**Kick-off: self-driving floor scrubber-dryer**

Our customer cleans stations, hospitals and shopping centres. It runs its own machines, repairs them in its own workshops and can't fill its night shifts. It needs a robot that wets, scrubs and dries hard floors in one pass without a driver. We plan 150 a year.

What it has to do:
- Scrub a path 660 mm wide, at 1,200 m² an hour or more on straight runs, and pick up the water across the whole path, in bends too.
- Carry 45 l of clean water and 2.5 l of detergent, and hold the dirty water until it is emptied.
- Work 3.5 hours on a charge, and recharge overnight from the customer's 24 V, 20 A chargers.
- Pass a doorway 1 m wide and turn round in a 1.2 m aisle. Length up to 1.1 m, height up to 1 m.
- Weigh no more than 350 kg with full clean water, for the sake of lifts and raised floors.
- Cross 6 mm door sills and floors that fall by 2%.
- Stop within 300 mm from working speed when someone steps in front, and stop as well if it is touched.
- Take 250 N downward anywhere on a handhold. Drained, it will be hoisted by two M12 eye bolts, at 1,400 N each.

It lives on wet floors, among detergent and spray. A cleaner must reach the scrubbing tools and the water filter without tools; the workshop must be able to replace any drive or pump.

This is a middle-priced machine. The purchase price matters, but a robot that stands idle costs the customer more.

We build cleaning machines and have our own sheet-metal and welding shop. This volume won't pay for hardened moulds for body-sized parts, and our edge tumbler takes only short pieces.

The designer's answer:

**What the floor and the aisle ask for**

At 660 mm, 1,200 m² an hour needs 0.51 m/s. I take 0.6 m/s, which gives 0.66 × 0.6 × 3,600 = 1,426 m² an hour. I budget 260 kg for the machine and 48 kg for its liquids, so drives and brakes are sized for 308 kg.

The aisle settles the layout. With the driven axle under the tail and a steered nose wheel, the nose would swing through a radius of nearly the whole length, and the robot could not turn in 1.2 m. So I put two separately driven wheels near the middle of an almost round body. The point farthest from the axle's centre is the small castor at the tail, 504 mm away, and the turning circle is 1,008 mm.

**Scrubbing 660 mm in a short nose**

Between the tyres' front and the nose there are about 360 mm. Two discs of some 340 mm must be staggered if their tracks are to overlap, and then take about 450 mm. Three 230 mm brushes take 325 mm, and the middle one can sit back between the wheels. The outer two stand 215 mm to each side and the middle one 95 mm behind them. Their tracks overlap by 15 mm and their bristles miss each other by 5 mm.

The brushes hang under a 5 mm stainless deck on four parallel links, 125 mm long, so the deck stays level. An actuator raises it by 40 mm. Its pin runs in slotted ears with 10 mm of float each way, so the deck's own weight, about 240 N, presses the brushes down. That is 80 N each; with friction of 0.4 at a radius of 90 mm, a brush needs 2.9 Nm. Its gearmotor gives 4 Nm. The actuator's 750 N lifts the deck with plenty in hand.

**Drying in bends**

A squeegee fixed to the frame would drift off the wet track in a bend. Mine trails from an upright post 30 mm behind the axle and swings 15° each way. At full swing the shorter side still reaches 356 mm from the centreline, against 330 mm of scrubbed floor. Four links let it rise 30 mm. A wire rope lifts it, since a rope goes slack when the squeegee is down and leaves it to ride on the floor. A 10 kPa fan draws the water up a 35 mm hose into the recovery tank.

**Wheels, balance and stopping**

The wheels are 240 mm across and turn at 48 rpm for 0.6 m/s. A 2% slope takes 60 N, rolling about 60 N and the squeegee perhaps 80 N: 200 N in all, or 12 Nm a wheel. The 150 W gearmotors give 20 Nm continuously and 40 Nm at peak. Stopping from 0.6 m/s in 100 mm means 1.8 m/s², so 554 N, or 33 Nm a wheel.

Two 36 kg batteries lie low, with their middle 110 mm behind the axle. Even so, I estimate that with a full clean tank and the deck raised, the centre of mass lies about 10 mm ahead of the axle. The rear castor, 280 mm behind the axle, can't hold the nose up. I add two nose castors, set 2 mm over the floor so that they don't unload the drive wheels. Each has a sprung strut with 12 mm of travel. The 3.5 mm wire gives 17.9 N/mm, so 215 N as fitted and 430 N at the end.

**Frame and skins at 150 a year**

The frame is one weldment of laser-cut S235: an 8 mm base plate, two 6 mm cheeks that carry the drives, a shelf over the batteries, a front panel and a 5 mm hoop with a 20 mm rib for the two lifting bosses. Laser cutting needs no tools, and slots and edges locate the sheets. Long sheets such as the base plate, the cheeks and the rear bands won't go into our tumbler, so their edges are brushed to 0.3 mm.

Both tanks and the lid are rotationally moulded polyethylene. Welded sheet tanks would put long seams under water, and injection moulds are ruled out. Rotational moulds are cheap, but the parts shrink unevenly, so the tanks' screws pass through 9 × 15 mm slots in the frame. Closed bosses hold the inserts and keep the tanks tight. Clean water sits under the arch and dirty water in the tail, so the load moves off the nose as the robot works.

The front shell, bumper strip and arch covers are vacuum-formed ABS, 3 to 3.5 mm thick. The screws of the shell, the strip and the arch's leg covers have shoulders in oversize holes, because ABS grows more than the steel under it. The arch's top is clamped under the screen's frame.

**Seeing, touching and stopping**

A safety scanner looks out through a low slot at the nose. Its field reaches 400 mm. The whole front shell is also the bumper: it floats on four guide pins, each with a 20 N spring, and moves 18 mm onto two switches. Four sensors look down for steps. All of these take away forward travel only, so the robot can back off at 0.1 m/s. The stop button drops the main contactor, and the spring-applied brakes close.

**Leads, hoses and access**

The traction controller, contactor, power relay, fuses and output board sit in a box on the front panel, with cables entering through lipped strips above and below. Pumps, valve, strainer and water cock are mounted outside it on the same panel. Leads to the deck and shell have slack. The suction hose stands in a loop that takes up swing and lift.

That panel is the service face. The shell hangs by keyholes on its guide bushes: lift it 22 mm, draw it forward and unplug its two slack leads. The brushes then snap off by hand and the strainer is in reach.

Assembly runs from the welded frame to drives, wheels and panel units, then the clean tank, batteries, rear bands, recovery tank, deck and squeegee. Lid, arch covers and shell come last.

**Check against the brief**

- Scrubbed width: met, 660 mm. Coverage: met, 1,426 m² an hour on straight runs.
- Pick-up in bends: the blade reaches far enough in gentle bends. In sharp ones, and in turns on the spot, the swing stops hold it off the track and would leave water behind. The blade's middle trails 442 mm behind the axle, so the 15° are used up at a radius of 442 / sin 15°, about 1,700 mm. Before any turn tighter than 2 m the robot therefore shuts off its water and lifts the brushes. Once they are off the floor it drives straight on for 0.8 m, the distance from the skirt's front to the blade's middle, and only then turns. Those 0.8 m and the turn itself stay unscrubbed; the route must take them in on another pass, and where walls prevent that the customer has to be asked. Whether the track is then dry, and whether the raised brushes drip, is to be tested.
- Water: 45 l each way by my estimate, to be confirmed by filling; the detergent canister holds 2.5 l.
- Run time: missed in heavy work. The battery holds 24 V × 96 Ah = 2.3 kWh, so 3.5 h allows a mean draw of about 660 W. Fan and brushes at full power take 600 W of that before the wheels turn. With everything working hard I expect about 2.5 h. The batteries must yield 2.3 × 3.5 / 2.5 = 3.2 kWh. Lead ones of that size won't go in between shelf, tank and drives, so lithium iron phosphate must replace them; fit and run time are to be tried.
- Charging: short enough for a night; 96 Ah at 20 A takes about 5 h plus the final top-up, and the lithium batteries' 134 Ah about 7 h. Whether the customer's chargers suit lithium has to be checked.
- Doorway: met, 872 mm with the squeegee fully swung out. Aisle: met, 1,008 mm.
- Length: met, 987 mm with the tail castor trailing. Height: met, 883 mm over the beacon.
- Mass: 308 kg with liquids by my budget, which is within the limit; to be weighed. Lithium batteries weigh less than the 72 kg of lead, so ballast at the tail must keep the nose from growing heavier; its weight and place have to be worked out.
- Sills and falls: the nose castors can ride up 14 mm and the bumper strip clears the floor by 18 mm. Grip is to be tested. Torque falls short from a standstill: at a square 6 mm edge a wheel under 1,500 N needs 1,500 × 0.0375 = 56 Nm, against a peak of 40 Nm. Stronger gearmotors or a run-up must be settled before release. I expect the drive wheels to slip at the foot of ramps over about 3%, as the nose castors unload them there; the customer must say whether it has such ramps.
- Stopping: the drives can brake in 100 mm, which leaves 200 mm, or 0.33 s, for scanner, relay and controller to react; their delays have to be added up. Wet floors are to be tested. An emergency stop with a full clean tank may dip the nose until the strip brushes the floor, so the strip's foot must be raised.
- Touch: missed at the tail. The front shell opens its switches within its stroke, which is to be tested; nothing feels a touch on the tail. Pressure-sensitive edges round the tail and the squeegee must stop the drives, and then allow only slow travel forward, away from whatever was touched. How they sit on a squeegee that swings and lifts, and how their leads reach the safety relay, has to be worked out.
- Handhold: 250 N at the handle's very end, 294 mm from the nearest post, gives about 50 MPa in its 35 × 2.5 mm tube at the post's hole; 304 yields at about 210 MPa. The plastic lid under it is to be tested.
- Hoisting: lifting asks for a factor of 4 on S235's 360 MPa, so the hoop's rib may bear 90 MPa. At 1,400 N a side I estimate 155 MPa for a rib of 8 mm. The 20 mm one raises the section modulus of hoop and rib from 1.9 to 3.6 cm³, which leaves 155 × 1.9 / 3.6 = 82 MPa. That is too near 90 for an estimate, and past the rib's ends the bare hoop's 0.56 cm³ may see 1,400 N × 53.5 mm, or 133 MPa. Both need a full calculation, and the hoop stiffening where it fails; then to be proof-loaded.
- Access without tools: met for brushes and strainer. Squeegee blades need a hex key.
- Replacing drives and pumps: all are screwed on, and a wheel's gearmotor comes out downward once its wheel and brake lever are off; to be tried on the first machine.
- Spray and detergent: not shown. The power electronics are boxed, but safety relay and converter stand outside the box, and the squeegee's beam is zinc-plated mild steel. Their sealing and its coating have to be chosen, then tried.
- Price: not costed; due before release, lithium batteries included.

One gap remains by choice: no sensor looks for steps behind, so the robot may reverse only along its own track. Step sensors at the tail must close it by cutting reverse travel. The squeegee hides the floor under the tail, so a place from which they see past it has to be worked out.

**Blind tail, short charge**

The model below still lacks the tail's edges, its step sensors, the strip's raised foot, and the lithium batteries with their ballast. All of them hold up release, as do the torque at sills and the hoop's strength; without the batteries we can't promise 3.5 h.

design.py (build123d, millimetres) builds the pieces and their assembly, and ends with product, the parts list, where each made piece names the folder of its shop programs. Its other words: bodies: what moves as one, the first standing still; joins: how the copies of a body hold; joints: a tree, each at 0 in the pose drawn; stops: copies that meet at the end of a range; loops: pins that close a linkage; couples: gears, screws, belts and cables; followers: pushed along until they touch; rolls: how it runs on the floor; springs: their two ends; cables: drawn only; order: each copy with the way it comes from, and how far; show: about six seconds of the product at work; along: threaded on before the wire is fixed; carries: the load of its use; yearly: how many are made in a year; spec: the ratings, loads, sizes and flows of such a product; drives: what moves each axis; tools: tool points with their payload. Part 1 of 5:

FILE: design.py
"""Autonomous scrubber-dryer, 660 mm working width. Origin on the floor, at the centre of the round tail; +y is forward."""

import functools
from math import asin, atan2, cos, degrees, radians, sin, sqrt, tan

from build123d import *


CUT, COMMON = Mode.SUBTRACT, Mode.INTERSECT
UP, DOWN, FORE, AFT, RIGHT, LEFT = (0, 0, 1), (0, 0, -1), (0, 1, 0), (0, -1, 0), (1, 0, 0), (-1, 0, 0)
SIDES = (-1, 1)
FOOT = (Align.CENTER, Align.CENTER, Align.MIN)
LEAD_IN, SPIGOT_L = 0.6, 4
EDGE_BREAK, CUT_OUT = 0.3, 23  # a radius brushed onto long sheets that a hand meets, and the least opening that gets it
PRESS = 0.07  # plain bushes are this much larger than their reamed seats, and their bores close by as much when they go in
CLEAR = {3: 3.4, 4: 4.5, 5: 5.5, 6: 6.6, 8: 9, 10: 11}  # ISO 273, medium
TAPPED = {5: 11, 6: 14, 8: 16, 10: 18}  # depths of blind threads
INSERT_D, INSERT_L = {5: 9, 6: 10, 8: 12}, 13  # heat-set inserts in blind bosses of the tanks and lid
SKIN_HOLE = 7  # round the shoulder of each screw in an ABS skin, which grows more than the steel under it

# Bumper shell and the strip under the scanner's slot; angles count from the nose
SHELL_R, SHELL_CY, SHELL_HALF, SHELL_REAR, SHELL_WALL, SHELL_DRAFT = 450, 10, 424, 87, 3.5, 1.5
SHELL_TOP, SHELL_CROWN, SHELL_BEND = 834, 3200, 228
SLOT_LOW, SLOT_HIGH, STRIP_FOOT, STRIP_REAR, EAR_FRONT, EAR_TOP, STRIP_WALL = 74, 110, 18, 58, SHELL_REAR - 1, 146, 3.5
BULGE_ANGLE, BULGE_RISE, BULGE_Z = 49, 13, 46
SONAR_HOLE, SONAR_Z, SONAR_ANGLES = 24.5, 480, (-60, -36, -12, 12, 36, 60)
BOSS_ANGLE, BOSS_Z, BOSS_RISE = 37, 170, 7
WINDOW_X, WINDOW_Z, WINDOW_W, WINDOW_H = 338, 552, 32, 60
BEACON_Y, BEACON_HOLE = 150, 21
RAIL_T, RAIL_H, RAIL_END, RAIL_REAR, RAIL_Z, RAIL_ANGLES = 4, 26, 68, 70, (60, 124), (-64, -47, -30, -15, 0, 15, 30, 47, 64)
POST_T, POST_SCREWS = 3, ((110, 54), (110, 130))
BRACKET_T, BRACKET_Z, BRACKET_H, BRACKET_ANGLES, BRACKET_PITCH = 4, 360, 216, (47, 53), 85
LEAD_CLIPS = ((-66, 590), (0, 585), (66, 590))
WEB_Y, GUIDE_X, GUIDE_PITCH, GUIDE_D, GUIDE_COLLAR, BUMP, UNHOOK = 262, 285, 140, 12, 16, 18, 22
SPRING_OD, SPRING_WIRE, SPRING_FREE, SPRING_COILS = 21, 1.6, 117, 14  # 20 N each as fitted

# Arch
ARCH_HALF, ARCH_TOP, ARCH_SEAM, ARCH_REAR, ARCH_FRONT, ARCH_WALL = 384, 811, 632, -47, 110, 3
ARCH_FLAT, ARCH_BEND, ARCH_EDGE = 185, 227, 9
POCKET_X, POCKET_Y, POCKET_W, POCKET_DEPTH = 220, 53, 70, 13
LEG_FOOT, LEG_STEP_Z, LEG_STEP, LEG_DEPTH, LEG_NOTCH, LEG_SCREWS = 132, 490, 10, 10, (34, 198), ((18, 245), (18, 464))
LEG_GAPS, LEG_GAP_Y, LEG_GAP_H = (280, 560), 103, 66
SCREEN_Y, SCREEN_W, SCREEN_H, BEZEL_W, BEZEL_H, BEZEL_T, BEZEL_SUNK = 28, 114, 94, 188, 120, 2, 3
BEZEL_SCREWS = [(s * 82, SCREEN_Y + k * 50) for s in SIDES for k in SIDES]
EYE_X, EYE_Y, CONE_Y, SWITCH_X, SWITCH_Y, SWITCH_HOLE = 123, 58, 0, 175, 55, 22.3  # IEC 60947-5-1 panel hole
SOCKET_AT, SOCKET_HOLE, SOCKET_CLEAR = (25, 520), 24.5, 34  # charging socket in the right leg
ISOLATOR_AT, ISOLATOR_W, ISOLATOR_T, ISOLATOR_D, ISOLATOR_PITCH = (-2, 320), 60, 7, 40, 45  # battery switch in the right leg

# Recovery tank, lid, handle and band; angles count from the tail
TANK_R, TANK_HALF, TANK_FOOT, TANK_SHOULDER, TANK_TOP, TANK_FRONT, TANK_WALL, TANK_DRAFT = 425, 383, 244, 612, 628, -51, 6, 0.6
RECESS_X, RECESS_Y, RECESS_TOP = (72, 162), -370, 548
TUNNEL_HALF, TUNNEL_REAR, TUNNEL_TOP, BAY_HALF, BAY_REAR = 226, -302, 400, 180, -178  # room for the batteries, the clean tank and the canister
MOUTH_Y, MOUTH_W, MOUTH_H, GASKET_W, GASKET_T, DISH = -309, 240, 120, 15, 25, 12  # the gasket lies in a dish that stiffens the roof
HOSE_D, RISER_AT, DRAIN_AT, VENT_AT, LEVEL_AT = 38, (30, -338), (-15, -383), (336, 575), (-336, 580)  # 45 l at the level switch
CLIP_AT, FITTING, FITTING_BUSH, BUSH_BOSS, DRIVER_HOLE = (123, 440), 16, 21, (36, 11), 18  # tank fittings M16 x 1.5
LID_FOOT, LID_TOP, LID_WALL, LID_CY, LID_CROWN, LID_BEND, LID_REACH, LID_POCKET = 634, 802, 4, -30, 6000, 272, 442, 760
LID_POCKET_PLAN = [(226, 0), (226, -150), (180, -226)]
SCOOP_R, SCOOP_FLOOR, SCOOP_ANGLES, SEAT_R, SEAT_Z = 378, 656, (25, 67), 346, 690
HANDLE_D, HANDLE_WALL, HANDLE_R, HANDLE_END = 35, 2.5, 372, 61.5
HANDLE_POSTS, HANDLE_POST_D, HANDLE_SPIGOT = (-15, 0, 15), 16, 9
HINGE_X, HINGE_Y, HINGE_Z, NOTCH_W, NOTCH_Y, LID_OPEN = 163, -72, 790, 74, -84, 110
LEAF_SCREWS = [(s * HINGE_X + k * 18, -122) for s in SIDES for k in SIDES]
LEAF_SLOT = 8  # slots in the hinges' straps take up the moulded lid's shrinkage
BAND_R, BAND_HALF, BAND_FOOT, BAND_TOP, BAND_FRONT, BAND_T = 422, 381, 122, 243, -61, 2
TAB_R, TAB_T, TAB_ANGLES, REST_ANGLES = 400, 6, (-58, -13, 30, 58), (-36, -13, 30)

# Wheels and rear castor
AXLE_Y, WHEEL_R, WHEEL_X, WHEEL_W, RIM_D, RIM_WALL, TREADS, DISC_D = -20, 120, 321, 50, 203, 8, 44, 182
HUB_D, HUB_L, AXLE_D, AXLE_KEY, WEB_AT, WEB_T = 45, 42, 25, (8, 3.3), 18, 4  # DIN 6885 keyway
GEARBOX_BOLT, GEARBOX_PILOT = 38, 50
CASTOR_Y, CASTOR_R, CASTOR_TRAIL, CASTOR_PLATE, CASTOR_BOLTS = -300, 50, 35, 4.5, [(s * 40, k * 30) for s in SIDES for k in SIDES]

# Frame
BASE_Z, BASE_T, PLATE_T, BASE_R, CHEEK_X = 128, 8, 6, 412, 304
BASE_TOP, CHEEK_OUT = BASE_Z + BASE_T, CHEEK_X + PLATE_T
SHELF_Z, SHELF_T, SHELF_REAR, SHELF_TAIL = 388, 6, -45, -172
SHELF_TOP = SHELF_Z + SHELF_T
HOOP_T, HOOP_TOP, HOOP_FOOT, HOOP_Y = 5, 775, 232, (-35, 100)
HOOP_OUT = ARCH_HALF - ARCH_WALL
HINGE_SCREWS = [(s * HINGE_X + k * 12, -18) for s in SIDES for k in SIDES]
PANEL_Y, PANEL_T, PANEL_HALF, PANEL_FOOT, PANEL_TOP = 174, 5, 345, 325, 722
GROMMET_AT, GROMMET_HOLE = (326, 488), 18
PANEL_FACE = PANEL_Y + PANEL_T
BOX_HALF, BOX_Z, BOX_FRONT, BOX_T, COVER_T, COVER_FLANGE = 254, (425, 558), 292, 3, 1.5, 18  # the box round the power electronics
BOX_MID, ENTRY_Y, ENTRY_X, ENTRY_SIZE = 492, 268, 127, (240, 16)
NOSE_T, NOSE_Z, NOSE_Y, NOSE_HALF, NOSE_FOOT, NOSE_CASTOR = 5, 350, 362, 52, 112, (96, 384)
NOSE_OUT, NOSE_TOP = NOSE_HALF + NOSE_T, NOSE_Z + NOSE_T
NOSE_TOE = 430  # the ribs stand proud of the scanner, and stop the bumper's upper rail at the end of its stroke
STRUT_D, STRUT_NECK, STRUT_TRAVEL, STRUT_THREAD, STRUT_LUGS, STRUT_BUSH_D, STRUT_FLANGE = 16, 12, 12, 20, (122, 252), 20, 2
STRUT_OD, STRUT_WIRE, STRUT_FREE, STRUT_COILS = 24, 3.5, 69, 8.5  # each spring gives 215 N as fitted, and 430 N at the end of the travel
CLIFF_NOSE, CLIFF_SIDE, CLIFF_T, CLIFF_PITCH = (130, 362, 153), (378, 138), 20, 20  # step sensors: (x, y, z) on the nose ribs' tabs, (x, z) on the front panel
CLIFF_TILT, CLIFF_TAB, CLIFF_TONGUE = 45, 20, 14  # the two at the nose look down through the middle of the scanner's slot
PAD_T, TANK_BOLTS = 5, [(s * x, -172) for s in SIDES for x in (262, 328)]
TANK_SLOT = 15  # slots across the frame take up the moulded tanks' shrinkage
BATTERY, BATTERY_X, BATTERY_Y, BATTERY_PLAY, HOLD_Y = (175, 330, 215), 120, -130, 3, -235
CLEAN_HALF, CLEAN_Y, CLEAN_TOP, CLEAN_WALL = 308, (-40, 166), 728, 5
LOBE_HALF, LOBE_STEP, LOBE_REAR, NECK_X, NECK_REAR, NECK_FOOT = 166, -102, -165, -14, -214, 640
EXHAUST_AT, BLEED_AT = (274, 66), (232, 54)  # where the fan's air and the clean tank's drain pass the base plate
CLEAN_BOLTS = [(s * EXHAUST_AT[0], y) for s in SIDES for y in (EXHAUST_AT[1], 135)]
FILLER_AT, FILLER_D, OUTLET_AT, CANISTER_AT, CANISTER = (-90, -160), 80, (96, 125), (80, -138), (176, 66, 250)
FAN_X, FAN_Y, FAN_Z, FAN_PCD, FAN_PLATE, FAN_OUTLET = 180, 272, 650, 110, 5, 35
BOARD_AT, BOARD_SIZE, BOARD_HOLES, BOARD_LIFT = (0, BOX_MID), (170, 110), [(x, s * 50) for x in (-80, 0, 80) for s in SIDES], 8
BOARD_T, BOARD_R, MICRO_FIT_H = 1.6, 3, 8.5  # the actuators' leads end at the mouths of their Micro-Fit sockets
BOARD_PLUGS = {name: (24 * k - 60, s * 44) for s, row in ((-1, ("supply", "dosing pump", "deck lift", "squeegee lift", "valve", "water pump")),
                                                          (1, ("fan relay", "brush enable", "beacon", "clean level", "recovery level", "CAN"))) for k, name in enumerate(row)}

# Brush deck and the parallel links
BRUSH_D, BRUSH_BACK, BRUSHES = 230, 200, ((-215, 210), (0, 115), (215, 210))
DECK_Z, DECK_T, DECK_R, DECK_LIFT, RIM_T, SKIRT_T, STRAP_T = 72, 5, 125, 40, 4, 3, 1.5
DECK_TOP = DECK_Z + DECK_T
BRUSH_BOLT, BRUSH_SHAFT, BRUSH_KEY, NOZZLE_R = 29, 16, (5, 2.3), 70
DRIVER_NOSE, DRIVER_FLANGE, DRIVER_Z, DRIVER_LUG_R = 50, 92, (26, 44, 54, 64), 35
LINK_T, LINK_W, PIVOT_D, BUSH_D, BUSH_FLANGE = 6, 24, 10, 12, 1.8
SHOULDER, ARM_FLOAT = 8, 2  # ISO 7379 shoulder screws; the right deck arm floats in its links, which takes up the weldments' widths
DECK_LINK, DECK_SLOPE, DECK_PIVOT_Y, DECK_PIVOT_Z = 125, 9, 140, (145, 200)
DECK_ARM_Y, DECK_DROP = DECK_PIVOT_Y + DECK_LINK * cos(radians(DECK_SLOPE)), DECK_LINK * sin(radians(DECK_SLOPE))
LIFT_Y, EAR_T, EAR_H, DECK_FLOAT, DECK_PIN, SLOT_PLAY = 235, 6, 41, 10, 40, 0.6

# Squeegee; angles count from the tail, about each arc's own centre
REAR_CY, REAR_R, FRONT_CY, FRONT_R = 8, 466, 108, 518  # the beam's two outer faces
BEAM_T, BEAM_FOOT, BEAM_TOP, ROOF_T, BLADE_T, BLADE_H, FRONT_BLADE_H = 4, 14, 40, 6, 4, 41, 45
REAR_END, FRONT_END, REAR_BLADE_END, FRONT_BLADE_END = 57, 47, 61.5, 51.8
STRAP_Z, STRAP_H, REAR_SCREWS, FRONT_SCREWS, LATCH_ANGLE = 24, 19, (-53, 53), (-42, -21, 0, 21, 42), 37
REAR_TABS = [0] + [s * (8.5 + 11.2 * k) for s in SIDES for k in range(4)]
ROLLER_R, ROLLER_ANGLE, ELBOW_AT, ELBOW_HEADING, ELBOW_BEND, ELBOW_SLOPE = 460, 55.5, (-62, -431), 140, 65, 50
TAIL_BOLT_Y, TAIL_Y, TAIL_Z = -430, -496, 56
LUG_X, LUG_T, LUG_Y, LUG_Z, HOOD_W, HOOD_T, HOOD_TOP = 230, 4, -366, 62, 44, 2, 94
YOKE_Z, YOKE_T, YOKE_CASTOR = 63, 6, (222, -255)
# The small castors hang CASTOR_GAP over the floor: the blades' lips bend back by that much, and on a level floor the sprung
# nose castors leave the load to the drive wheels. Shims set it
CASTOR_GAP, SHIM_T = 2, 2
POST_Y, POST_D, SLEEVE_D, SLEEVE_BORE, SLEEVE_Z, SWING = -50, 20, 30, 23, (48, 116), 15
TRAIL_LINK, TRAIL_SLOPE, TRAIL_PIVOT_Y, TRAIL_PIVOT_Z = 90, 8, -74, (61.5, 95.5)
TRAIL_ARM_Y, TRAIL_DROP = TRAIL_PIVOT_Y - TRAIL_LINK * cos(radians(TRAIL_SLOPE)), TRAIL_LINK * sin(radians(TRAIL_SLOPE))
YOKE_FRONT, STOP_X, STOP_RAMP, STOP_TAB, WINCH_Y, WINCH_LENGTH, TRAIL_LIFT = 14, 100, 23, 20, -190, 180, 30


def at(point, z=UP, x=None):
    """A place whose z axis points along z."""
    return Plane(origin=point, z_dir=z, x_dir=x or (FORE if abs(Vector(z).normalized().X) > 0.999 else Vector(RIGHT) - Vector(z).normalized() * Vector(z).normalized().X)).location


def round_nose(angle, r, z):
    """A place on a circle about the shell's centre, facing outward."""
    s, c = sin(radians(angle)), cos(radians(angle))
    return at((r * s, SHELL_CY + r * c, z), (s, c, 0), (c, -s, 0))


def round_tail(angle, r, z=0, cy=0):
    """A place on a circle behind the axle, facing outward."""
    s, c = sin(radians(angle)), cos(radians(angle))
    return at((r * s, cy - r * c, z), (s, -c, 0), (c, s, 0))


def plan(place):
    return place.position.X, place.position.Y


def block(x, y, z, mode=Mode.ADD, r=0, along=Axis.Z):
    """A box between three pairs of limits; r rounds the edges that run along one axis."""
    (x0, x1), (y0, y1), (z0, z1) = sorted(x), sorted(y), sorted(z)
    box = Solid.make_box(x1 - x0, y1 - y0, z1 - z0, Plane(origin=(x0, y0, z0)))
    add(box.fillet(r, box.edges().filter_by(along)) if r else box, mode=mode)


def rod(d, a, b, mode=Mode.ADD):
    """A cylinder from point a to point b."""
    way = Vector(b) - Vector(a)
    add(Solid.make_cylinder(d / 2, way.length, Plane(origin=a, z_dir=way)), mode=mode)


def bore(d, places, depth=12):
    """Holes along the z axis of each place, depth to either side of it."""
    with Locations(*places):
        Cylinder(d / 2, 2 * depth, mode=CUT)


def holes(d, points):
    """Round holes in the sketch that is being drawn."""
    with Locations(*points):
        Circle(d / 2, mode=CUT)


def outline(points, r=0):
    """A closed figure through the points, its corners rounded by r, or by a point's third number."""
    face = Face(Wire.make_polygon([p[:2] for p in points]))
    for p in points:
        if radius := (p[2] if len(p) > 2 else r):
            face = face.fillet_2d(radius, [face.vertices().sort_by_distance((*p[:2], 0))[0]])
    return face if face.normal_at().Z > 0 else -face


def folded(points, t, r):
    """The section of a sheet t thick along a middle line; r, or a point's third number, is the inner radius of a bend."""
    line = [Vector(*p[:2]) for p in points]
    ways = [(b - a).normalized() for a, b in zip(line, line[1:])]
    sides = []
    for side in SIDES:
        shift = [Vector(-w.Y, w.X) * (side * t / 2) for w in ways]
        edges, last = [], line[0] + shift[0]
        for k in range(1, len(line) - 1):
            a, b = ways[k - 1], ways[k]
            turn = atan2(a.cross(b).Z, a.dot(b))
            reach = ((points[k][2] if len(points[k]) > 2 else r) + t / 2) * tan(abs(turn) / 2)
            start, end = line[k] - a * reach + shift[k - 1], line[k] + b * reach + shift[k]
            if (start - last).length > 1e-4:
                edges.append(Edge.make_line(last, start))
            edges.append(Edge.make_tangent_arc(start, a, end))
            last = end
        if (line[-1] + shift[-1] - last).length > 1e-4:
            edges.append(Edge.make_line(last, line[-1] + shift[-1]))
        sides.append((edges, line[0] + shift[0], line[-1] + shift[-1]))
    (one, a0, a1), (other, b0, b1) = sides
    face = Face(Wire([*one, Edge.make_line(a1, b1), *other, Edge.make_line(a0, b0)]))
    return face if face.normal_at().Z > 0 else -face


def rolled(r, start, end, t, place):
    """Three points of a middle line that follow a circle from one angle to another, for folded()."""
    return [plan(place(start, r, 0)), (*plan(place((start + end) / 2, r / cos(radians(end - start) / 2), 0)), r - t / 2), plan(place(end, r, 0))]


def arc_band(r0, r1, end, cy=0, way=-1):
    """A ring's sector between two radii, end degrees to each side of the tail (or of the nose, with way 1)."""
    with BuildSketch() as band:
        with BuildLine():
            arcs = [CenterArc((0, cy), r, 90 * way - end, 2 * end) for r in (r0, r1)]
            Line(arcs[0] @ 0, arcs[1] @ 0)
            Line(arcs[0] @ 1, arcs[1] @ 1)
        make_face()
    return band.face()


def lathe(points, mode=Mode.ADD, r=0):
    """Turns a half section of (radius, z) points about the z axis."""
    revolve(Plane.XZ * outline(points, r), Axis.Z, mode=mode)


def raised(face, z0, z1, mode=Mode.ADD, taper=0):
    """Extrudes a figure in plan from one height to another."""
    extrude(Pos(0, 0, z0) * face, z1 - z0, dir=UP, mode=mode, taper=taper)


def across(face, x0, x1, mode=Mode.ADD):
    """Extrudes a figure of (y, z) points from one side to the other."""
    extrude(Plane.YZ.offset(x0) * face, x1 - x0, dir=RIGHT, mode=mode)


def lengthwise(face, y0, y1, mode=Mode.ADD):
    """Extrudes a figure of (x, z) points from the back to the front."""
    extrude(Plane.XZ.offset(-y0) * face, y1 - y0, dir=FORE, mode=mode)


def creases(part):
    """The edges at which two faces meet at an angle."""
    sides = {}
    for face in part.faces():
        for edge in face.edges():
            sides.setdefault(edge, []).append(face)
    return [e for e, f in sides.items() if len(f) == 2 and f[0].normal_at(e @ 0.5).get_angle(f[1].normal_at(e @ 0.5)) > 3]


def break_edges(part, t, size):
    """Rounds the outline and the cut-outs of a sheet t thick on both of its faces, but not its screw holes. A size of 0 leaves it as cut."""
    if size:
        skins = [f for f in part.faces() if 2 * f.area / f.outer_wire().length > t]
        rims = {e for f in skins for w in f.wires() if w.bounding_box().diagonal > CUT_OUT for e in w.edges()}
        fillet([e for e in creases(part) if e in rims], size)


def mirrored(points):
    """A figure's right half, and its left half after it."""
    return points + [(-p[0], *p[1:]) for p in points[::-1]]


def slope(angle):
    return tan(radians(angle))


# ---------------------------------------------------------------- The skin
# Each *_form gives a moulding's outer body; with an inset it gives the room inside.


def dome(reach, top, crown, bend, foot, cy, inset):
    """A drum of radius reach whose shoulder rolls over into a shallow crown."""
    lean = asin((reach - bend) / (crown - bend))
    waist = top - crown + (crown - bend) * cos(lean)
    blend = ((crown - inset) * sin(lean), top - crown + (crown - inset) * cos(lean))
    with BuildPart() as drum:
        with BuildSketch(Plane.XZ.offset(-cy)):
            with BuildLine():
                Polyline((0, top - inset), (0, foot), (reach - inset, foot), (reach - inset, waist))
                RadiusArc((reach - inset, waist), blend, -(bend - inset))
                RadiusArc(blend, (0, top - inset), -(crown - inset))
            make_face()
        revolve(axis=Axis((0, cy, 0), UP))
    return drum.part


def shell_half(y):
    """Half the shell's width on its flat sides."""
    return SHELL_HALF - (y - SHELL_REAR) * slope(SHELL_DRAFT)


def shell_plan(inset, rear):
    return outline([(s * (shell_half(y) - inset), y) for s, y in ((-1, rear), (1, rear), (1, 600), (-1, 600))])


def on_shell_side(side, y, z):
    s, c = sin(radians(SHELL_DRAFT)), cos(radians(SHELL_DRAFT))
    return at((side * shell_half(y), y, z), (side * c, s, 0), (-side * s, c, 0))


BEACON_LEAN = asin((BEACON_Y - SHELL_CY) / SHELL_CROWN)
BEACON = at((0, BEACON_Y, SHELL_TOP - SHELL_CROWN * (1 - cos(BEACON_LEAN))), (0, sin(BEACON_LEAN), cos(BEACON_LEAN)))
SONARS = [round_nose(a, SHELL_R, SONAR_Z) for a in SONAR_ANGLES] + [round_nose(s * BOSS_ANGLE, SHELL_R + BOSS_RISE, BOSS_Z) for s in SIDES]
RAIL_SCREWS = [[round_nose(a, SHELL_R, z) for a in RAIL_ANGLES if z > SLOT_LOW or abs(abs(a) - BULGE_ANGLE) > 10] for z in RAIL_Z]  # none in the bulges
SIDE_SCREWS = [[on_shell_side(s, y, z) for s in SIDES] for y, z in POST_SCREWS]
BRACKET_SCREWS = [round_nose(s * a, SHELL_R, BRACKET_Z + k * BRACKET_PITCH) for s in SIDES for a in BRACKET_ANGLES for k in (-1, 0, 1)]
CLIP_SCREWS = [round_nose(a, SHELL_R, z) for a, z in LEAD_CLIPS]


def shell_form(inset=0, past=0):
    with BuildPart() as form:
        add(dome(SHELL_R, SHELL_TOP, SHELL_CROWN, SHELL_BEND, SLOT_HIGH - past, SHELL_CY, inset))
        raised(shell_plan(inset, SHELL_REAR - past), 0, 900, COMMON)
        for s in SIDES:  # bosses for the low sonars
            with Locations(round_nose(s * BOSS_ANGLE, SHELL_R + BOSS_RISE - inset - 14, BOSS_Z)):
                Cone(38 - inset / 2.4, 24 - inset / 2.4, 14, align=FOOT)
    return form.part


def opening(place, w, h, r):
    """A rectangle with round corners that the router cuts out."""
    return place * outline([(-w / 2, -h / 2), (w / 2, -h / 2), (w / 2, h / 2), (-w / 2, h / 2)], r)


def routed(*openings, depth=15):
    for figure in openings:
        extrude(figure, depth, both=True, mode=CUT)


WINDOW_Y = SHELL_CY + sqrt(SHELL_R**2 - WINDOW_X**2)
WINDOWS = [opening(at((s * WINDOW_X, WINDOW_Y, WINDOW_Z), FORE), WINDOW_W, WINDOW_H, 6) for s in SIDES]


def make_front_shell():
    with BuildPart() as shell:
        add(shell_form())
        add(shell_form(SHELL_WALL, 5), mode=CUT)
        routed(*WINDOWS, depth=30)
        bore(SONAR_HOLE, SONARS)
        bore(BEACON_HOLE, [BEACON])
        bore(SKIN_HOLE, RAIL_SCREWS[1] + SIDE_SCREWS[1] + BRACKET_SCREWS + CLIP_SCREWS)
    return shell.part


def strip_form(inset=0, past=0, tall=0):
    with BuildPart() as form:
        rod(2 * (SHELL_R - inset), (0, SHELL_CY, STRIP_FOOT - past), (0, SHELL_CY, EAR_TOP + past + tall))
        raised(shell_plan(inset, STRIP_REAR - past), -50, 900, COMMON)
        for s in SIDES:  # bulges that give the side brushes room
            with BuildSketch(Plane(round_nose(s * BULGE_ANGLE, SHELL_R - 8 - inset, BULGE_Z))):
                Rectangle(126 - inset / 1.6, 54 - inset * 1.3)
            with BuildSketch(Plane(round_nose(s * BULGE_ANGLE, SHELL_R + BULGE_RISE - inset, BULGE_Z))):
                Rectangle(68 - inset / 1.6, 34 - inset * 1.3)
            bulge = loft(ruled=True, mode=Mode.PRIVATE).solid()
            back = bulge.faces().sort_by_distance((0, SHELL_CY, BULGE_Z))[0]
            add(bulge.fillet(10 - inset, [e for e in bulge.edges() if e not in back.edges()]))
        fillet([e for e in creases(form.part) if STRIP_FOOT + 1 < e.bounding_box().min.Z and e.bounding_box().max.Z < SLOT_LOW], 4 + inset)
    return form.part


def make_bumper_strip():
    with BuildPart() as strip:
        add(strip_form())
        add(strip_form(STRIP_WALL, 5), mode=CUT)
        block((-500, 500), (EAR_FRONT, 500), (SLOT_LOW, 200), CUT)
        bore(SKIN_HOLE, RAIL_SCREWS[0] + SIDE_SCREWS[0])
    return strip.part


def arch_top_form(inset=0, past=0):
    foot, top, sunk = ARCH_SEAM - past, ARCH_TOP - inset, ARCH_TOP - BEZEL_SUNK - inset
    grow = inset * slope(22.5)
    half = lambda z: ARCH_HALF - inset - (z - ARCH_SEAM) * slope(3)
    rear = lambda z: ARCH_REAR + inset + (z - ARCH_SEAM) * slope(1)
    with BuildPart() as form:
        lengthwise(outline([(s * (ARCH_FLAT + ARCH_BEND - inset), z, r) for s, z, r in ((-1, 500, 0), (1, 500, 0), (1, top, ARCH_BEND - inset), (-1, top, ARCH_BEND - inset))]), -80, ARCH_FRONT + past)
        lengthwise(outline([(-half(foot), foot), (half(foot), foot), (half(850), 850), (-half(850), 850)]), -80, 200, COMMON)
        across(outline([(rear(foot), foot), (200, foot), (200, 850), (rear(850), 850)]), -400, 400, COMMON)
        fillet([e for e in form.faces().sort_by(Axis.Y)[0].edges() if e.center().Z > foot + 1], ARCH_EDGE - inset)
        with BuildSketch(Plane.XY.offset(sunk)):  # the screen's recess
            with Locations((0, SCREEN_Y)):
                RectangleRounded(BEZEL_W + 2 + 2 * grow, BEZEL_H + 2 + 2 * grow, 6 + grow)
        extrude(amount=6, taper=-45, mode=CUT)
        with BuildSketch(Plane.XY.offset(top - POCKET_DEPTH)):  # a shallow pocket in each shoulder
            with Locations([(s * (POCKET_X + 66), POCKET_Y) for s in SIDES]):
                RectangleRounded(120 + 2 * inset * slope(32.5), POCKET_W - 10 + 2 * inset * slope(32.5), 8 + inset * slope(32.5))
        pockets = extrude(amount=20, taper=-25, mode=Mode.PRIVATE)
        add([p.fillet(2 + inset, p.faces().sort_by(Axis.Z)[0].edges()) for p in pockets.solids()], mode=CUT)
    return form.part


ARCH_WINDOW = opening(at((0, ARCH_REAR, HOOP_TOP - 78), AFT), 2 * LID_POCKET_PLAN[0][0] + 8, 170, 6)  # for the clean tank and the hinges
SCREEN_CUT = opening(Pos(0, SCREEN_Y + 24, ARCH_TOP), 140, 156, 6)
EYE_HOLE = 26


def make_arch_top():
    with BuildPart() as arch:
        add(arch_top_form())
        add(arch_top_form(ARCH_WALL, 5), mode=CUT)
        routed(ARCH_WINDOW, SCREEN_CUT)
        bore(EYE_HOLE, [(s * EYE_X, EYE_Y, ARCH_TOP) for s in SIDES])
        bore(SWITCH_HOLE, [(s * SWITCH_X, SWITCH_Y, ARCH_TOP) for s in SIDES])
        bore(CLEAR[5], [(x, y, ARCH_TOP) for x, y in BEZEL_SCREWS + [(s * EYE_X, CONE_Y) for s in SIDES]])
    return arch.part


def leg_form(inset=0):
    """The right leg's cover before it is trimmed; its rear edge steps back part way down."""
    skirt, draft = 28, 3
    rear, front, foot, top = ARCH_REAR + inset - skirt * slope(draft), ARCH_FRONT + 15, LEG_FOOT - 15, ARCH_SEAM + 15
    low, step = rear - LEG_STEP, LEG_STEP_Z - inset / 2.4
    with BuildPart() as form:
        side = outline([(low, foot), (front, foot), (front, top), (rear, top), (rear, step + LEG_STEP, 14 + inset), (low, step, 14 - inset)])
        extrude(Plane.YZ.offset(ARCH_HALF - LEG_DEPTH - skirt) * side, LEG_DEPTH + skirt - inset, taper=draft)
        fillet([e for e in form.faces().sort_by(Axis.X)[-1].edges() if e.center().Y < 0], ARCH_EDGE - inset)
    return form.part


LEG_CUT = opening(at((ARCH_HALF, LEG_NOTCH[0] + 45, LEG_NOTCH[1] - 40), RIGHT), 90, 80, 10)
LEG_GAP_CUTS = [opening(at((ARCH_HALF, LEG_GAP_Y + 7.5, z), RIGHT), 15, LEG_GAP_H, 5) for z in LEG_GAPS]
ISOLATOR = at((HOOP_OUT, *ISOLATOR_AT), RIGHT)
ISOLATOR_CUT, ISOLATOR_SCREWS = opening(ISOLATOR, ISOLATOR_W + 2, ISOLATOR_W + 2, 6), [Pos(s * ISOLATOR_PITCH / 2, s * ISOLATOR_PITCH / 2) for s in SIDES]


def leg_cover():
    with BuildPart() as leg:
        add(leg_form())
        add(leg_form(ARCH_WALL), mode=CUT)
        block((ARCH_HALF - LEG_DEPTH, 400), (-100, ARCH_FRONT), (LEG_FOOT, ARCH_SEAM - 1), COMMON)
        routed(LEG_CUT, *LEG_GAP_CUTS)
        bore(SKIN_HOLE, [at((ARCH_HALF, y, z), RIGHT) for y, z in LEG_SCREWS])
    return leg.part


def make_right_leg_cover():
    with BuildPart() as leg:
        add(leg_cover())
        routed(ISOLATOR_CUT)
        bore(SOCKET_CLEAR, [at((ARCH_HALF, *SOCKET_AT), RIGHT)])
    return leg.part


def make_left_leg_cover():
    with BuildPart() as leg:
        mirror(leg_cover(), Plane.YZ)
    return leg.part


def hollow(figure, top, inset, foot, r=14):
    """A drafted pocket with round corners that is open below."""
    with BuildSketch() as floor:
        add(outline(figure))
        if inset:
            offset(amount=inset, kind=Kind.INTERSECTION)
    with BuildPart() as pocket:
        raised(floor.face(), foot, top + inset, taper=TANK_DRAFT)
        fillet([e for e in pocket.edges() if e.center().Z > foot + 1], r + inset)
    return pocket.part


def insert_seats(d, places, inset):
    """A pin screwed through the mould's wall forms a closed boss, which grips the whole insert and keeps it dry."""
    r, deep = (INSERT_D[d] - PRESS) / 2 + inset, INSERT_L + inset
    with BuildPart() as seat:
        lathe([(0, 1), (r, 1), (r, -deep, 2 + inset / 2 if inset else 0), (0, -deep)])
    return [place * seat.part for place in places]


def tank_front(z):
    return TANK_FRONT - LEG_STEP * (z < LEG_STEP_Z) - (TANK_SHOULDER - z) * slope(TANK_DRAFT)


CLIP_SEAT = at((CLIP_AT[0], RECESS_Y - (CLIP_AT[1] - 230) * slope(TANK_DRAFT), CLIP_AT[1]), (0, -1, -slope(TANK_DRAFT)))
VENT_SEAT, LEVEL_SEAT = (at((x, tank_front(z), z), (0, 1, -slope(TANK_DRAFT)), LEFT) for x, z in (VENT_AT, LEVEL_AT))
TANK_MOUTH = opening(Pos(0, MOUTH_Y, TANK_TOP - DISH), MOUTH_W, MOUTH_H, MOUTH_H / 2 - 0.5)


def tank_form(inset=0):
    """The fan's full 10 kPa draws the gasket's seat down by 4 mm at most, of the 7 by which the gasket is squeezed."""
    foot, top, lean = TANK_FOOT + inset, TANK_TOP - inset, (TANK_SHOULDER - TANK_FOOT) * slope(TANK_DRAFT)
    shoulder, ease = TANK_SHOULDER - inset / 3, 12 - inset / 2
    flank = lambda w: [(w - inset - lean, foot), (w - inset, shoulder), (w - inset - ease, top)]
    with BuildPart() as form:
        lathe([(0, foot), *flank(TANK_R), (0, top)])
        lengthwise(outline(mirrored(flank(TANK_HALF))), -500, 0, COMMON)
        step = LEG_STEP_Z + 2 + inset / 2.4
        front = [(tank_front(foot) - inset, foot), (tank_front(step - 5) - inset, step, 8 + inset), (tank_front(step + 10) - inset, step + LEG_STEP, 13 - inset), (TANK_FRONT - inset, shoulder, 30), (TANK_FRONT - 0.8 * inset - 3, top)]
        across(outline([(-500, foot), *front, (-500, top)]), -400, 400, COMMON)
        fillet(form.edges(), 3 if inset else 8.5)  # the powder gathers in the corners
        add(hollow([(RECESS_X[0], RECESS_Y), (RECESS_X[0], -500), (RECESS_X[1], -500), (RECESS_X[1], RECESS_Y)], RECESS_TOP, inset, 230, 8), mode=CUT)
        add(hollow(mirrored([(TUNNEL_HALF, TUNNEL_REAR), (TUNNEL_HALF, 0)]), TUNNEL_TOP, inset, 230), mode=CUT)
        add(hollow(mirrored([(BAY_HALF, BAY_REAR), (BAY_HALF, 0)]), 680, inset, 230, 25), mode=CUT)
        with BuildSketch(Plane.XY.offset(top - DISH)):
            with Locations((0, MOUTH_Y)):
                SlotOverall(MOUTH_W + 2 * (GASKET_W + 1 + inset), MOUTH_H + 2 * (GASKET_W + 1 + inset))
        dish = extrude(amount=DISH + 5, taper=-3, mode=Mode.PRIVATE).solid()
        add(dish.fillet(1 + inset, dish.faces().sort_by(Axis.Z)[0].edges()), mode=CUT)
        fillet(creases(form.part), 2 if inset else 6)
        add(insert_seats(8, [at((x, y, TANK_FOOT), DOWN) for x, y in TANK_BOLTS], inset) + insert_seats(6, [CLIP_SEAT], inset), mode=CUT)
    return form.part


def make_recovery_tank():
    with BuildPart() as tank:
        add(tank_form())
        add(tank_form(TANK_WALL), mode=CUT)
        routed(TANK_MOUTH)
        bore(HOSE_D + 2, [(*RISER_AT, TANK_FOOT), (*DRAIN_AT, TANK_FOOT), VENT_SEAT])
        bore(FITTING_BUSH, [LEVEL_SEAT])
    return tank.part


def scoop(inset):
    """The hand's room round one end of the handle: a bowl led along an arc."""
    floor = SCOOP_FLOOR - inset
    flank = [(38 + inset * 0.83, floor, 30 + inset), (38 + inset * 0.83 + 170 * slope(11), floor + 170, 0)]
    bowl, trough = outline([(0, floor), *flank, (0, floor + 170)]), outline(mirrored(flank))
    hub, (start, end) = Axis((0, LID_CY, 0), UP), SCOOP_ANGLES
    with BuildPart() as room:
        section = Plane(origin=(0, LID_CY - SCOOP_R, 0), x_dir=AFT, z_dir=LEFT) * trough
        revolve(section.rotate(hub, start), hub, end - start)
        for angle, x_dir, z_dir in ((start, FORE, RIGHT), (end, AFT, LEFT)):
            half = (Plane(origin=(0, LID_CY - SCOOP_R, 0), x_dir=x_dir, z_dir=z_dir) * bowl).rotate(hub, angle)
            revolve(half, Axis((*plan(round_tail(angle, SCOOP_R, 0, LID_CY)), 0), UP), 180)
    return room.part


def lid_pocket(inset=0):
    """Room for the clean tank's filler neck, the canister and the hinges."""
    return hollow(mirrored(LID_POCKET_PLAN[::-1]), LID_POCKET, inset, 620)


def lid_form(inset=0):
    foot, hub, half, rear = LID_FOOT + inset, Axis((0, LID_CY, 0), UP), LID_POCKET_PLAN[0][0], LID_POCKET_PLAN[-1][1]
    lean = lambda w: [(w - inset, foot), (w - inset - 200 * slope(1), foot + 200)]
    with BuildPart() as form:
        add(dome(LID_REACH, LID_TOP, LID_CROWN, LID_BEND, 400, LID_CY, inset))
        lathe([(0, foot), *lean(TANK_R), (0, foot + 200)], COMMON)
        lengthwise(outline(mirrored(lean(TANK_HALF))), -500, 0, COMMON)
        across(outline([(-500, foot), *lean(TANK_FRONT), (-500, foot + 200)]), -400, 400, COMMON)
        fillet(form.edges(), 6 - inset)
        seat = outline([(SEAT_R - inset, SEAT_Z - inset, 12 + inset), (450, SEAT_Z - inset), (450, 800), (SEAT_R - inset - 5, 800)])
        revolve((Plane(origin=hub.position, x_dir=AFT, z_dir=LEFT) * seat).rotate(hub, -30), hub, 60, mode=CUT)
        add([scoop(inset), scoop(inset).mirror(Plane.YZ)], mode=CUT)
        fillet([e for e in creases(form.part) if (e @ 0.5).Z > LID_FOOT + 16], 1.5 if inset else LID_WALL)
        add(lid_pocket(inset), mode=CUT)
        fillet([e for e in creases(form.part) if abs((e @ 0.5).X) < half + 10 and (e @ 0.5).Y > rear - 10], 5.5 - inset)
        for s in SIDES:
            with BuildSketch(Plane.XY.offset(740)):
                with Locations((s * HINGE_X, NOTCH_Y + 30)):
                    RectangleRounded(NOTCH_W + 2 * inset, 60 + 2 * inset, 4 + inset)
            extrude(amount=80, mode=CUT)
        fillet([e for e in creases(form.part) if abs((e @ 0.5).X) < half and (e @ 0.5).Y > rear], 5 - inset)
        add(insert_seats(5, [at((x, y, LID_POCKET), DOWN) for x, y in LEAF_SCREWS], inset), mode=CUT)
    return form.part


HANDLE_SEATS = [plan(round_tail(a, HANDLE_R, 0, LID_CY)) for a in HANDLE_POSTS]
HANDLE_POST_HOLE, HANDLE_POST_L = HANDLE_POST_D + 0.5, SEAT_Z - LID_FOOT


def make_lid():
    with BuildPart() as lid:
        add(lid_form())
        add(lid_form(LID_WALL), mode=CUT)
        bore(HANDLE_POST_HOLE, [(x, y, z) for x, y in HANDLE_SEATS for z in (SEAT_Z, LID_FOOT)], 8)
    return lid.part


def make_handle():
    """A rolled tube about the z axis, lying on z = 0."""
    with BuildPart() as handle:
        with BuildSketch(Plane(origin=(*plan(round_tail(-HANDLE_END, HANDLE_R)), HANDLE_D / 2), z_dir=round_tail(-HANDLE_END, 1).x_axis.direction)):
            Circle(HANDLE_D / 2)
            Circle(HANDLE_D / 2 - HANDLE_WALL, mode=CUT)
        revolve(axis=Axis.Z, revolution_arc=2 * HANDLE_END)
        bore(HANDLE_SPIGOT + 0.2, [(*plan(round_tail(a, HANDLE_R)), 0) for a in HANDLE_POSTS], 8)
    return handle.part


def make_handle_post():
    """Welded into the handle. It passes both skins of the lid, which take the hand's leverage as a couple."""
    with BuildPart() as post:
        lathe([(0, 0), (HANDLE_POST_D / 2 - LEAD_IN, 0), (HANDLE_POST_D / 2, LEAD_IN), (HANDLE_POST_D / 2, HANDLE_POST_L), (HANDLE_SPIGOT / 2, HANDLE_POST_L),
               (HANDLE_SPIGOT / 2, HANDLE_POST_L + SPIGOT_L - 0.5), (HANDLE_SPIGOT / 2 - 0.5, HANDLE_POST_L + SPIGOT_L), (0, HANDLE_POST_L + SPIGOT_L)])
        rod(6, (0, 0, 0), (0, 0, TAPPED[6]), CUT)
    return post.part


def band_line(side, end):
    """The band's middle line: along the flat side, round the corner, and rolled on to the angle end."""
    r, half = BAND_R - BAND_T / 2, BAND_HALF - BAND_T / 2
    start = degrees(asin(half / r)) - 2.5
    arc = rolled(r, side * start, end, BAND_T, round_tail)
    corner = (arc[0][1] + (half - abs(arc[0][0])) * slope(start))
    return [(side * half, BAND_FRONT), (side * half, corner, 20), *arc[1:]]


BAND_ENDS = [degrees(asin(x / BAND_R)) for x in RECESS_X]


def make_left_band(edge_break=EDGE_BREAK):
    with BuildPart() as band:
        raised(folded(band_line(-1, BAND_ENDS[0]), BAND_T, 2), BAND_FOOT, BAND_TOP)
        sweep_up = outline([(-110, 100), (-110, BAND_FOOT), (RECESS_X[0] - 22, BAND_FOOT + 16, 60), (RECESS_X[0] + 1, BAND_TOP - 12), (120, BAND_TOP - 12), (120, 100)])
        lengthwise(sweep_up, -450, -380, CUT)  # the drain hose passes here
        break_edges(band.part, BAND_T, edge_break)
    return band.part


def make_right_band(edge_break=EDGE_BREAK):
    with BuildPart() as band:
        line = band_line(1, BAND_ENDS[1] + 2)
        way = Vector(line[-1]) - Vector(line[-2][:2])
        corner = Vector(line[-1]) + way * ((RECESS_X[1] + 1 - line[-1][0]) / way.X)
        raised(folded([*line[:-1], (corner.X, corner.Y), (corner.X, corner.Y + 36)], BAND_T, 2), BAND_FOOT, BAND_TOP)
        break_edges(band.part, BAND_T, edge_break)
    return band.part


def clean_tank_form(inset=0):
    """The clean water tank under the arch. Its lobe reaches back beside the canister, and its filler neck on past the open lid."""
    half, rear, front, lobe, out, inner = CLEAN_HALF - inset, CLEAN_Y[0] + inset, CLEAN_Y[1] - inset, LOBE_HALF - inset, 25 - inset, 12 + inset
    neck, step, tail, foot, chin = NECK_X - inset, LOBE_STEP + inset, NECK_REAR + inset, SHELF_TOP + inset, NECK_FOOT + inset
    with BuildPart() as form:
        top = outline([(half, front, out), (-half, front, out), (-half, rear, out), (-lobe, rear, inner), (-lobe, tail, out), (neck, tail, out), (neck, step, inner), (lobe, step, out), (lobe, rear, inner), (half, rear, out)])
        extrude(Pos(0, 0, CLEAN_TOP - inset) * -top, CLEAN_TOP - inset - foot, taper=TANK_DRAFT)
        across(outline([(-300, foot - 10), (LOBE_REAR + inset + (chin - foot) * slope(TANK_DRAFT), foot - 10), (LOBE_REAR + inset, chin, 8 + inset), (-300, chin)]), -400, 400, CUT)
        fillet(creases(form.part), 10 - inset)
        add(insert_seats(8, [at((x, y, SHELF_TOP), DOWN) for x, y in CLEAN_BOLTS], inset), mode=CUT)
    return form.part


def make_clean_tank():
    with BuildPart() as tank:
        add(clean_tank_form())
        add(clean_tank_form(CLEAN_WALL), mode=CUT)
        bore(FILLER_D, [(*FILLER_AT, CLEAN_TOP)])
        bore(FITTING_BUSH, [(*OUTLET_AT, SHELF_TOP), (-OUTLET_AT[0], OUTLET_AT[1], SHELF_TOP)])
    return tank.part


# ---------------------------------------------------------------- Fittings of the skin


def make_bumper_rail(edge_break=EDGE_BREAK):
    """Stiffens an edge of the scanner's slot, and runs back along both flat sides."""
    inset = SHELL_WALL + RAIL_T / 2
    _, middle, end = rolled(SHELL_R - inset, -RAIL_END, RAIL_END, RAIL_T, round_nose)
    corner_y = end[1] - (shell_half(end[1]) - inset - end[0]) / (1 / slope(RAIL_END) - slope(SHELL_DRAFT))
    tail = [(shell_half(corner_y) - inset, corner_y, 40), (shell_half(RAIL_REAR) - inset, RAIL_REAR)]
    with BuildPart() as rail:
        raised(folded([*mirrored(tail)[2:], middle, *tail], RAIL_T, 4), -RAIL_H / 2, RAIL_H / 2)
        bore(4, [round_nose(a, SHELL_R, 0) for a in RAIL_ANGLES] + [on_shell_side(s, POST_SCREWS[0][0], POST_SCREWS[0][1] - RAIL_Z[0]) for s in SIDES])
        break_edges(rail.part, RAIL_T, edge_break)
    return rail.part


POST_MID = sum(RAIL_Z) / 2


def make_slot_post():
    """Welded across both rails at an end of the slot; x runs forward."""
    with BuildPart() as post:
        with BuildSketch():
            with Locations((6, 0)):
                RectangleRounded(78, RAIL_Z[1] - RAIL_Z[0], 4)
                RectangleRounded(50, SLOT_HIGH - SLOT_LOW - 6, 4, mode=CUT)
        extrude(amount=POST_T / 2, both=True)
    return post.part


GUIDE_BUSH_D, GUIDE_BUSH_L, GUIDE_FLANGE, GUIDE_FLANGE_D = 18, 12, 2, 24


def make_bumper_bracket():
    """A rolled flange under the shell, and a web whose keyholes snap onto two guide bushes; either way up, it serves both sides.

    The shell lifts by UNHOOK and comes off forward without tools, which bares brushes, strainer and water cock."""
    r, y = SHELL_R - SHELL_WALL - BRACKET_T / 2, WEB_Y + BRACKET_T / 2
    start, middle, end = (Vector(*p[:2]) for p in rolled(r, BRACKET_ANGLES[0] - 2, BRACKET_ANGLES[1] + 0.5, BRACKET_T, round_nose))
    corner = end + (end - middle) * ((y - end.Y) / (end - middle).Y)
    with BuildPart() as bracket:
        raised(folded([(start.X, start.Y), (middle.X, middle.Y, r - BRACKET_T / 2), (corner.X, y), (GUIDE_X - 22, y)], BRACKET_T, BRACKET_T), -BRACKET_H / 2, BRACKET_H / 2)
        bore(4, [round_nose(a, r, k * BRACKET_PITCH) for a in BRACKET_ANGLES for k in (-1, 0, 1)], 4)
        with BuildSketch(Plane.XZ.offset(-y)):
            with Locations([(GUIDE_X, k * GUIDE_PITCH / 2) for k in SIDES]):
                Circle(GUIDE_FLANGE_D / 2 + 0.5)
                Rectangle(GUIDE_BUSH_D - 1, 2 * UNHOOK)
                with Locations((0, -UNHOOK), (0, UNHOOK)):
                    Circle(GUIDE_BUSH_D / 2)
        extrude(amount=BRACKET_T, both=True, mode=CUT)
    return bracket.part


GUIDE_L = WEB_Y - GUIDE_FLANGE + GUIDE_BUSH_L - PANEL_FACE  # to the far end of the bush
GUIDE_STEP, SPRING_L = WEB_Y - GUIDE_FLANGE - BUMP - PANEL_FACE, WEB_Y - GUIDE_FLANGE - PANEL_FACE


def make_guide_pin():
    """Its shoulder stops the bumper."""
    with BuildPart() as pin:
        lathe([(0, 0), (GUIDE_COLLAR / 2, 0), (GUIDE_COLLAR / 2, GUIDE_STEP), (GUIDE_D / 2, GUIDE_STEP), (GUIDE_D / 2, GUIDE_L - 0.8), (GUIDE_D / 2 - 0.8, GUIDE_L), (0, GUIDE_L)])
        rod(8, (0, 0, 0), (0, 0, TAPPED[8]), CUT)
        rod(6, (0, 0, GUIDE_L - TAPPED[6]), (0, 0, GUIDE_L), CUT)
    return pin.part


def coil(outer, wire, length):
    with BuildPart() as spring:
        with BuildSketch():
            Circle(outer / 2)
            Circle(outer / 2 - wire, mode=CUT)
        extrude(amount=length)
    return spring.part


def make_bumper_spring():
    return coil(SPRING_OD, SPRING_WIRE, SPRING_L)


def make_bezel():
    with BuildPart() as bezel:
        with BuildSketch():
            RectangleRounded(BEZEL_W, BEZEL_H, 5)
            RectangleRounded(SCREEN_W, SCREEN_H, 5, mode=CUT)
            holes(CLEAR[5], [(x, y - SCREEN_Y) for x, y in BEZEL_SCREWS])
        extrude(amount=BEZEL_T)
    return bezel.part


CONE_D, CONE_H, CONE_THREAD = 22, 27, 15


def make_cone():
    with BuildPart() as cone:
        lathe([(0, 0), (CONE_D / 2, 0), (CONE_D / 2, 4), (3, CONE_H, 2), (0, CONE_H)])
        rod(5, (0, 0, 0), (0, 0, CONE_THREAD), CUT)
    return cone.part

def make_lid_gasket():
    """Soft closed-cell foam, which the shut lid squeezes from 25 to 18."""
    with BuildPart() as gasket:
        with BuildSketch():
            SlotOverall(MOUTH_W + 2 * GASKET_W + 4, MOUTH_H + 2 * GASKET_W + 4)
            SlotOverall(MOUTH_W + 2, MOUTH_H + 2, mode=CUT)
        extrude(amount=GASKET_T)
    return gasket.part


ELBOW_NECK, TUBE_WALL, TUBE_SPIGOT = TANK_WALL + 8, 1.5, 24
RISER_L = TANK_TOP - DISH - TANK_FOOT - ELBOW_NECK


def make_riser_pipe():
    """Welded onto the inlet elbow; it brings the dirty water up into the tank's mouth."""
    with BuildPart() as pipe:
        with BuildSketch():
            Circle(HOSE_D / 2)
            Circle(HOSE_D / 2 - TUBE_WALL, mode=CUT)
        extrude(amount=RISER_L)
    return pipe.part


def make_band_tab():
    """Welded inside a band, with its edge on the band's radius about the origin."""
    with BuildPart() as tab:
        with BuildSketch():
            with Locations((0, -TAB_R - 5)):
                RectangleRounded(30, 44, 4)
            Circle(BAND_R - BAND_T, mode=COMMON)
            holes(6, [(0, -TAB_R + 2)])
        extrude(amount=TAB_T)
    return tab.part


# ---------------------------------------------------------------- The frame: one weldment of S235

TAB_SCREWS = [plan(round_tail(a, TAB_R - 2)) for a in TAB_ANGLES]
GEARBOX_REAR, CHEEK_FOOT = AXLE_Y - 58, WHEEL_R - 53
SWING_STOPS = [Pos(0, POST_Y) * Rot(0, 0, s * SWING) * Pos(s * STOP_X, TRAIL_ARM_Y - YOKE_FRONT - POST_Y) for s in SIDES]
SILL_Y, SILL_SCREWS = BATTERY_Y - BATTERY[1] / 2, [(s * 75, -17) for s in SIDES]


def make_base_plate(edge_break=EDGE_BREAK):
    with BuildPart() as plate:
        with BuildSketch():
            add(outline(mirrored([(217, 45, 4), (217, GEARBOX_REAR, 4), (CHEEK_OUT + 6, GEARBOX_REAR, 4), (CHEEK_OUT + 6, -150, 4), (372, -150, 6), (372, -450)])))
            Circle(BASE_R, mode=COMMON)
            add(outline([(160, 36), (CHEEK_X, 36), (CHEEK_X, 96), (240, 96, 20), (160, 45)]))  # a wing for the exhaust and the clean tank's drain
            add(outline([(-275, -285), (-222, -285), (-214, -299), (-165, -300), (-112, -335), (-108, -450), (-300, -450)], 8), mode=CUT)  # the suction hose's loop
            add(outline([(-65, -344), (172, -344), (172, -450), (-65, -450)], 8), mode=CUT)  # drain
            with Locations((0, WINCH_Y)):
                SlotOverall(72, 26, mode=CUT)  # lift rope
            with Locations(SWING_STOPS):
                Rectangle(BASE_T + 0.3, STOP_TAB + 0.3, mode=CUT)
            holes(8, [(x, CASTOR_Y + y) for x, y in CASTOR_BOLTS] + [(x, SILL_Y + y) for x, y in SILL_SCREWS])
            holes(CLEAR[8], [(0, HOLD_Y)])
            holes(CLEAR[10], [(0, POST_Y)])
            holes(CLEAR[6], TAB_SCREWS)
            holes(HOSE_D + 2.5, [EXHAUST_AT])
            holes(FITTING, [BLEED_AT])
            holes(DRIVER_HOLE, TANK_BOLTS)  # for the driver
        extrude(amount=BASE_T)
        break_edges(plate.part, BASE_T, edge_break)
    return plate.part


def make_cheek(edge_break=EDGE_BREAK):
    """Carries a gearmotor, which enters its slot from below, and two deck links."""
    pad = TANK_FOOT - PAD_T
    with BuildPart() as cheek:
        with BuildSketch(Plane.YZ):
            add(outline([(-215, BASE_TOP), (GEARBOX_REAR, BASE_TOP), (GEARBOX_REAR, CHEEK_FOOT, 6), (AXLE_Y + 58, CHEEK_FOOT, 6), (90, 126, 10), (PANEL_Y, 126, 6), (PANEL_Y, SHELF_Z), (SHELF_REAR, SHELF_Z), (SHELF_REAR, pad, 4), (-215, pad)]))
            with Locations((AXLE_Y, WHEEL_R - 40)):
                SlotCenterToCenter(80, GEARBOX_PILOT + 0.3, rotation=90, mode=CUT)
            with Locations((95, 310)):
                RectangleRounded(90, 90, 15, mode=CUT)
            holes(CLEAR[8], [(AXLE_Y + s * GEARBOX_BOLT, WHEEL_R + k * GEARBOX_BOLT) for s in SIDES for k in SIDES])
            holes(8, [(DECK_PIVOT_Y, z) for z in DECK_PIVOT_Z])
        extrude(amount=PLATE_T / 2, both=True)
        break_edges(cheek.part, PLATE_T, edge_break)
    return cheek.part


RAIL_BAR = (300, 5, 25)


def make_battery_rail():
    with BuildPart() as rail:
        Box(*RAIL_BAR, align=FOOT)
    return rail.part


def make_battery_stop():
    """Pushed up to the batteries in its slots once they have slid in; its tongue keeps them apart."""
    tongue = BATTERY_X - BATTERY[0] / 2 - BATTERY_PLAY
    with BuildPart() as stop:
        with BuildSketch():
            add(outline(mirrored([(tongue, 14, 2), (tongue, 0), (110, 0, 2), (110, -34, 2)])))
            with Locations(SILL_SCREWS):
                SlotCenterToCenter(2 * BATTERY_PLAY, CLEAR[8], rotation=90, mode=CUT)
        extrude(amount=BASE_T)
    return stop.part


CLAMP_BAR = (400, 30, 8)


def make_battery_clamp():
    with BuildPart() as bar:
        Box(*CLAMP_BAR, align=FOOT)
        Hole(CLEAR[8] / 2)
    return bar.part


PAD_X, PAD_Y = (TANK_BOLTS[2][0] + TANK_BOLTS[3][0]) / 2, TANK_BOLTS[0][1]


def make_tank_pad():
    with BuildPart() as pad:
        with BuildSketch():
            RectangleRounded(100, 84, 8)
            with Locations(*[(x - PAD_X, 0) for x, _ in TANK_BOLTS[2:]]):
                SlotOverall(TANK_SLOT, CLEAR[8], mode=CUT)
        extrude(amount=PAD_T)
    return pad.part
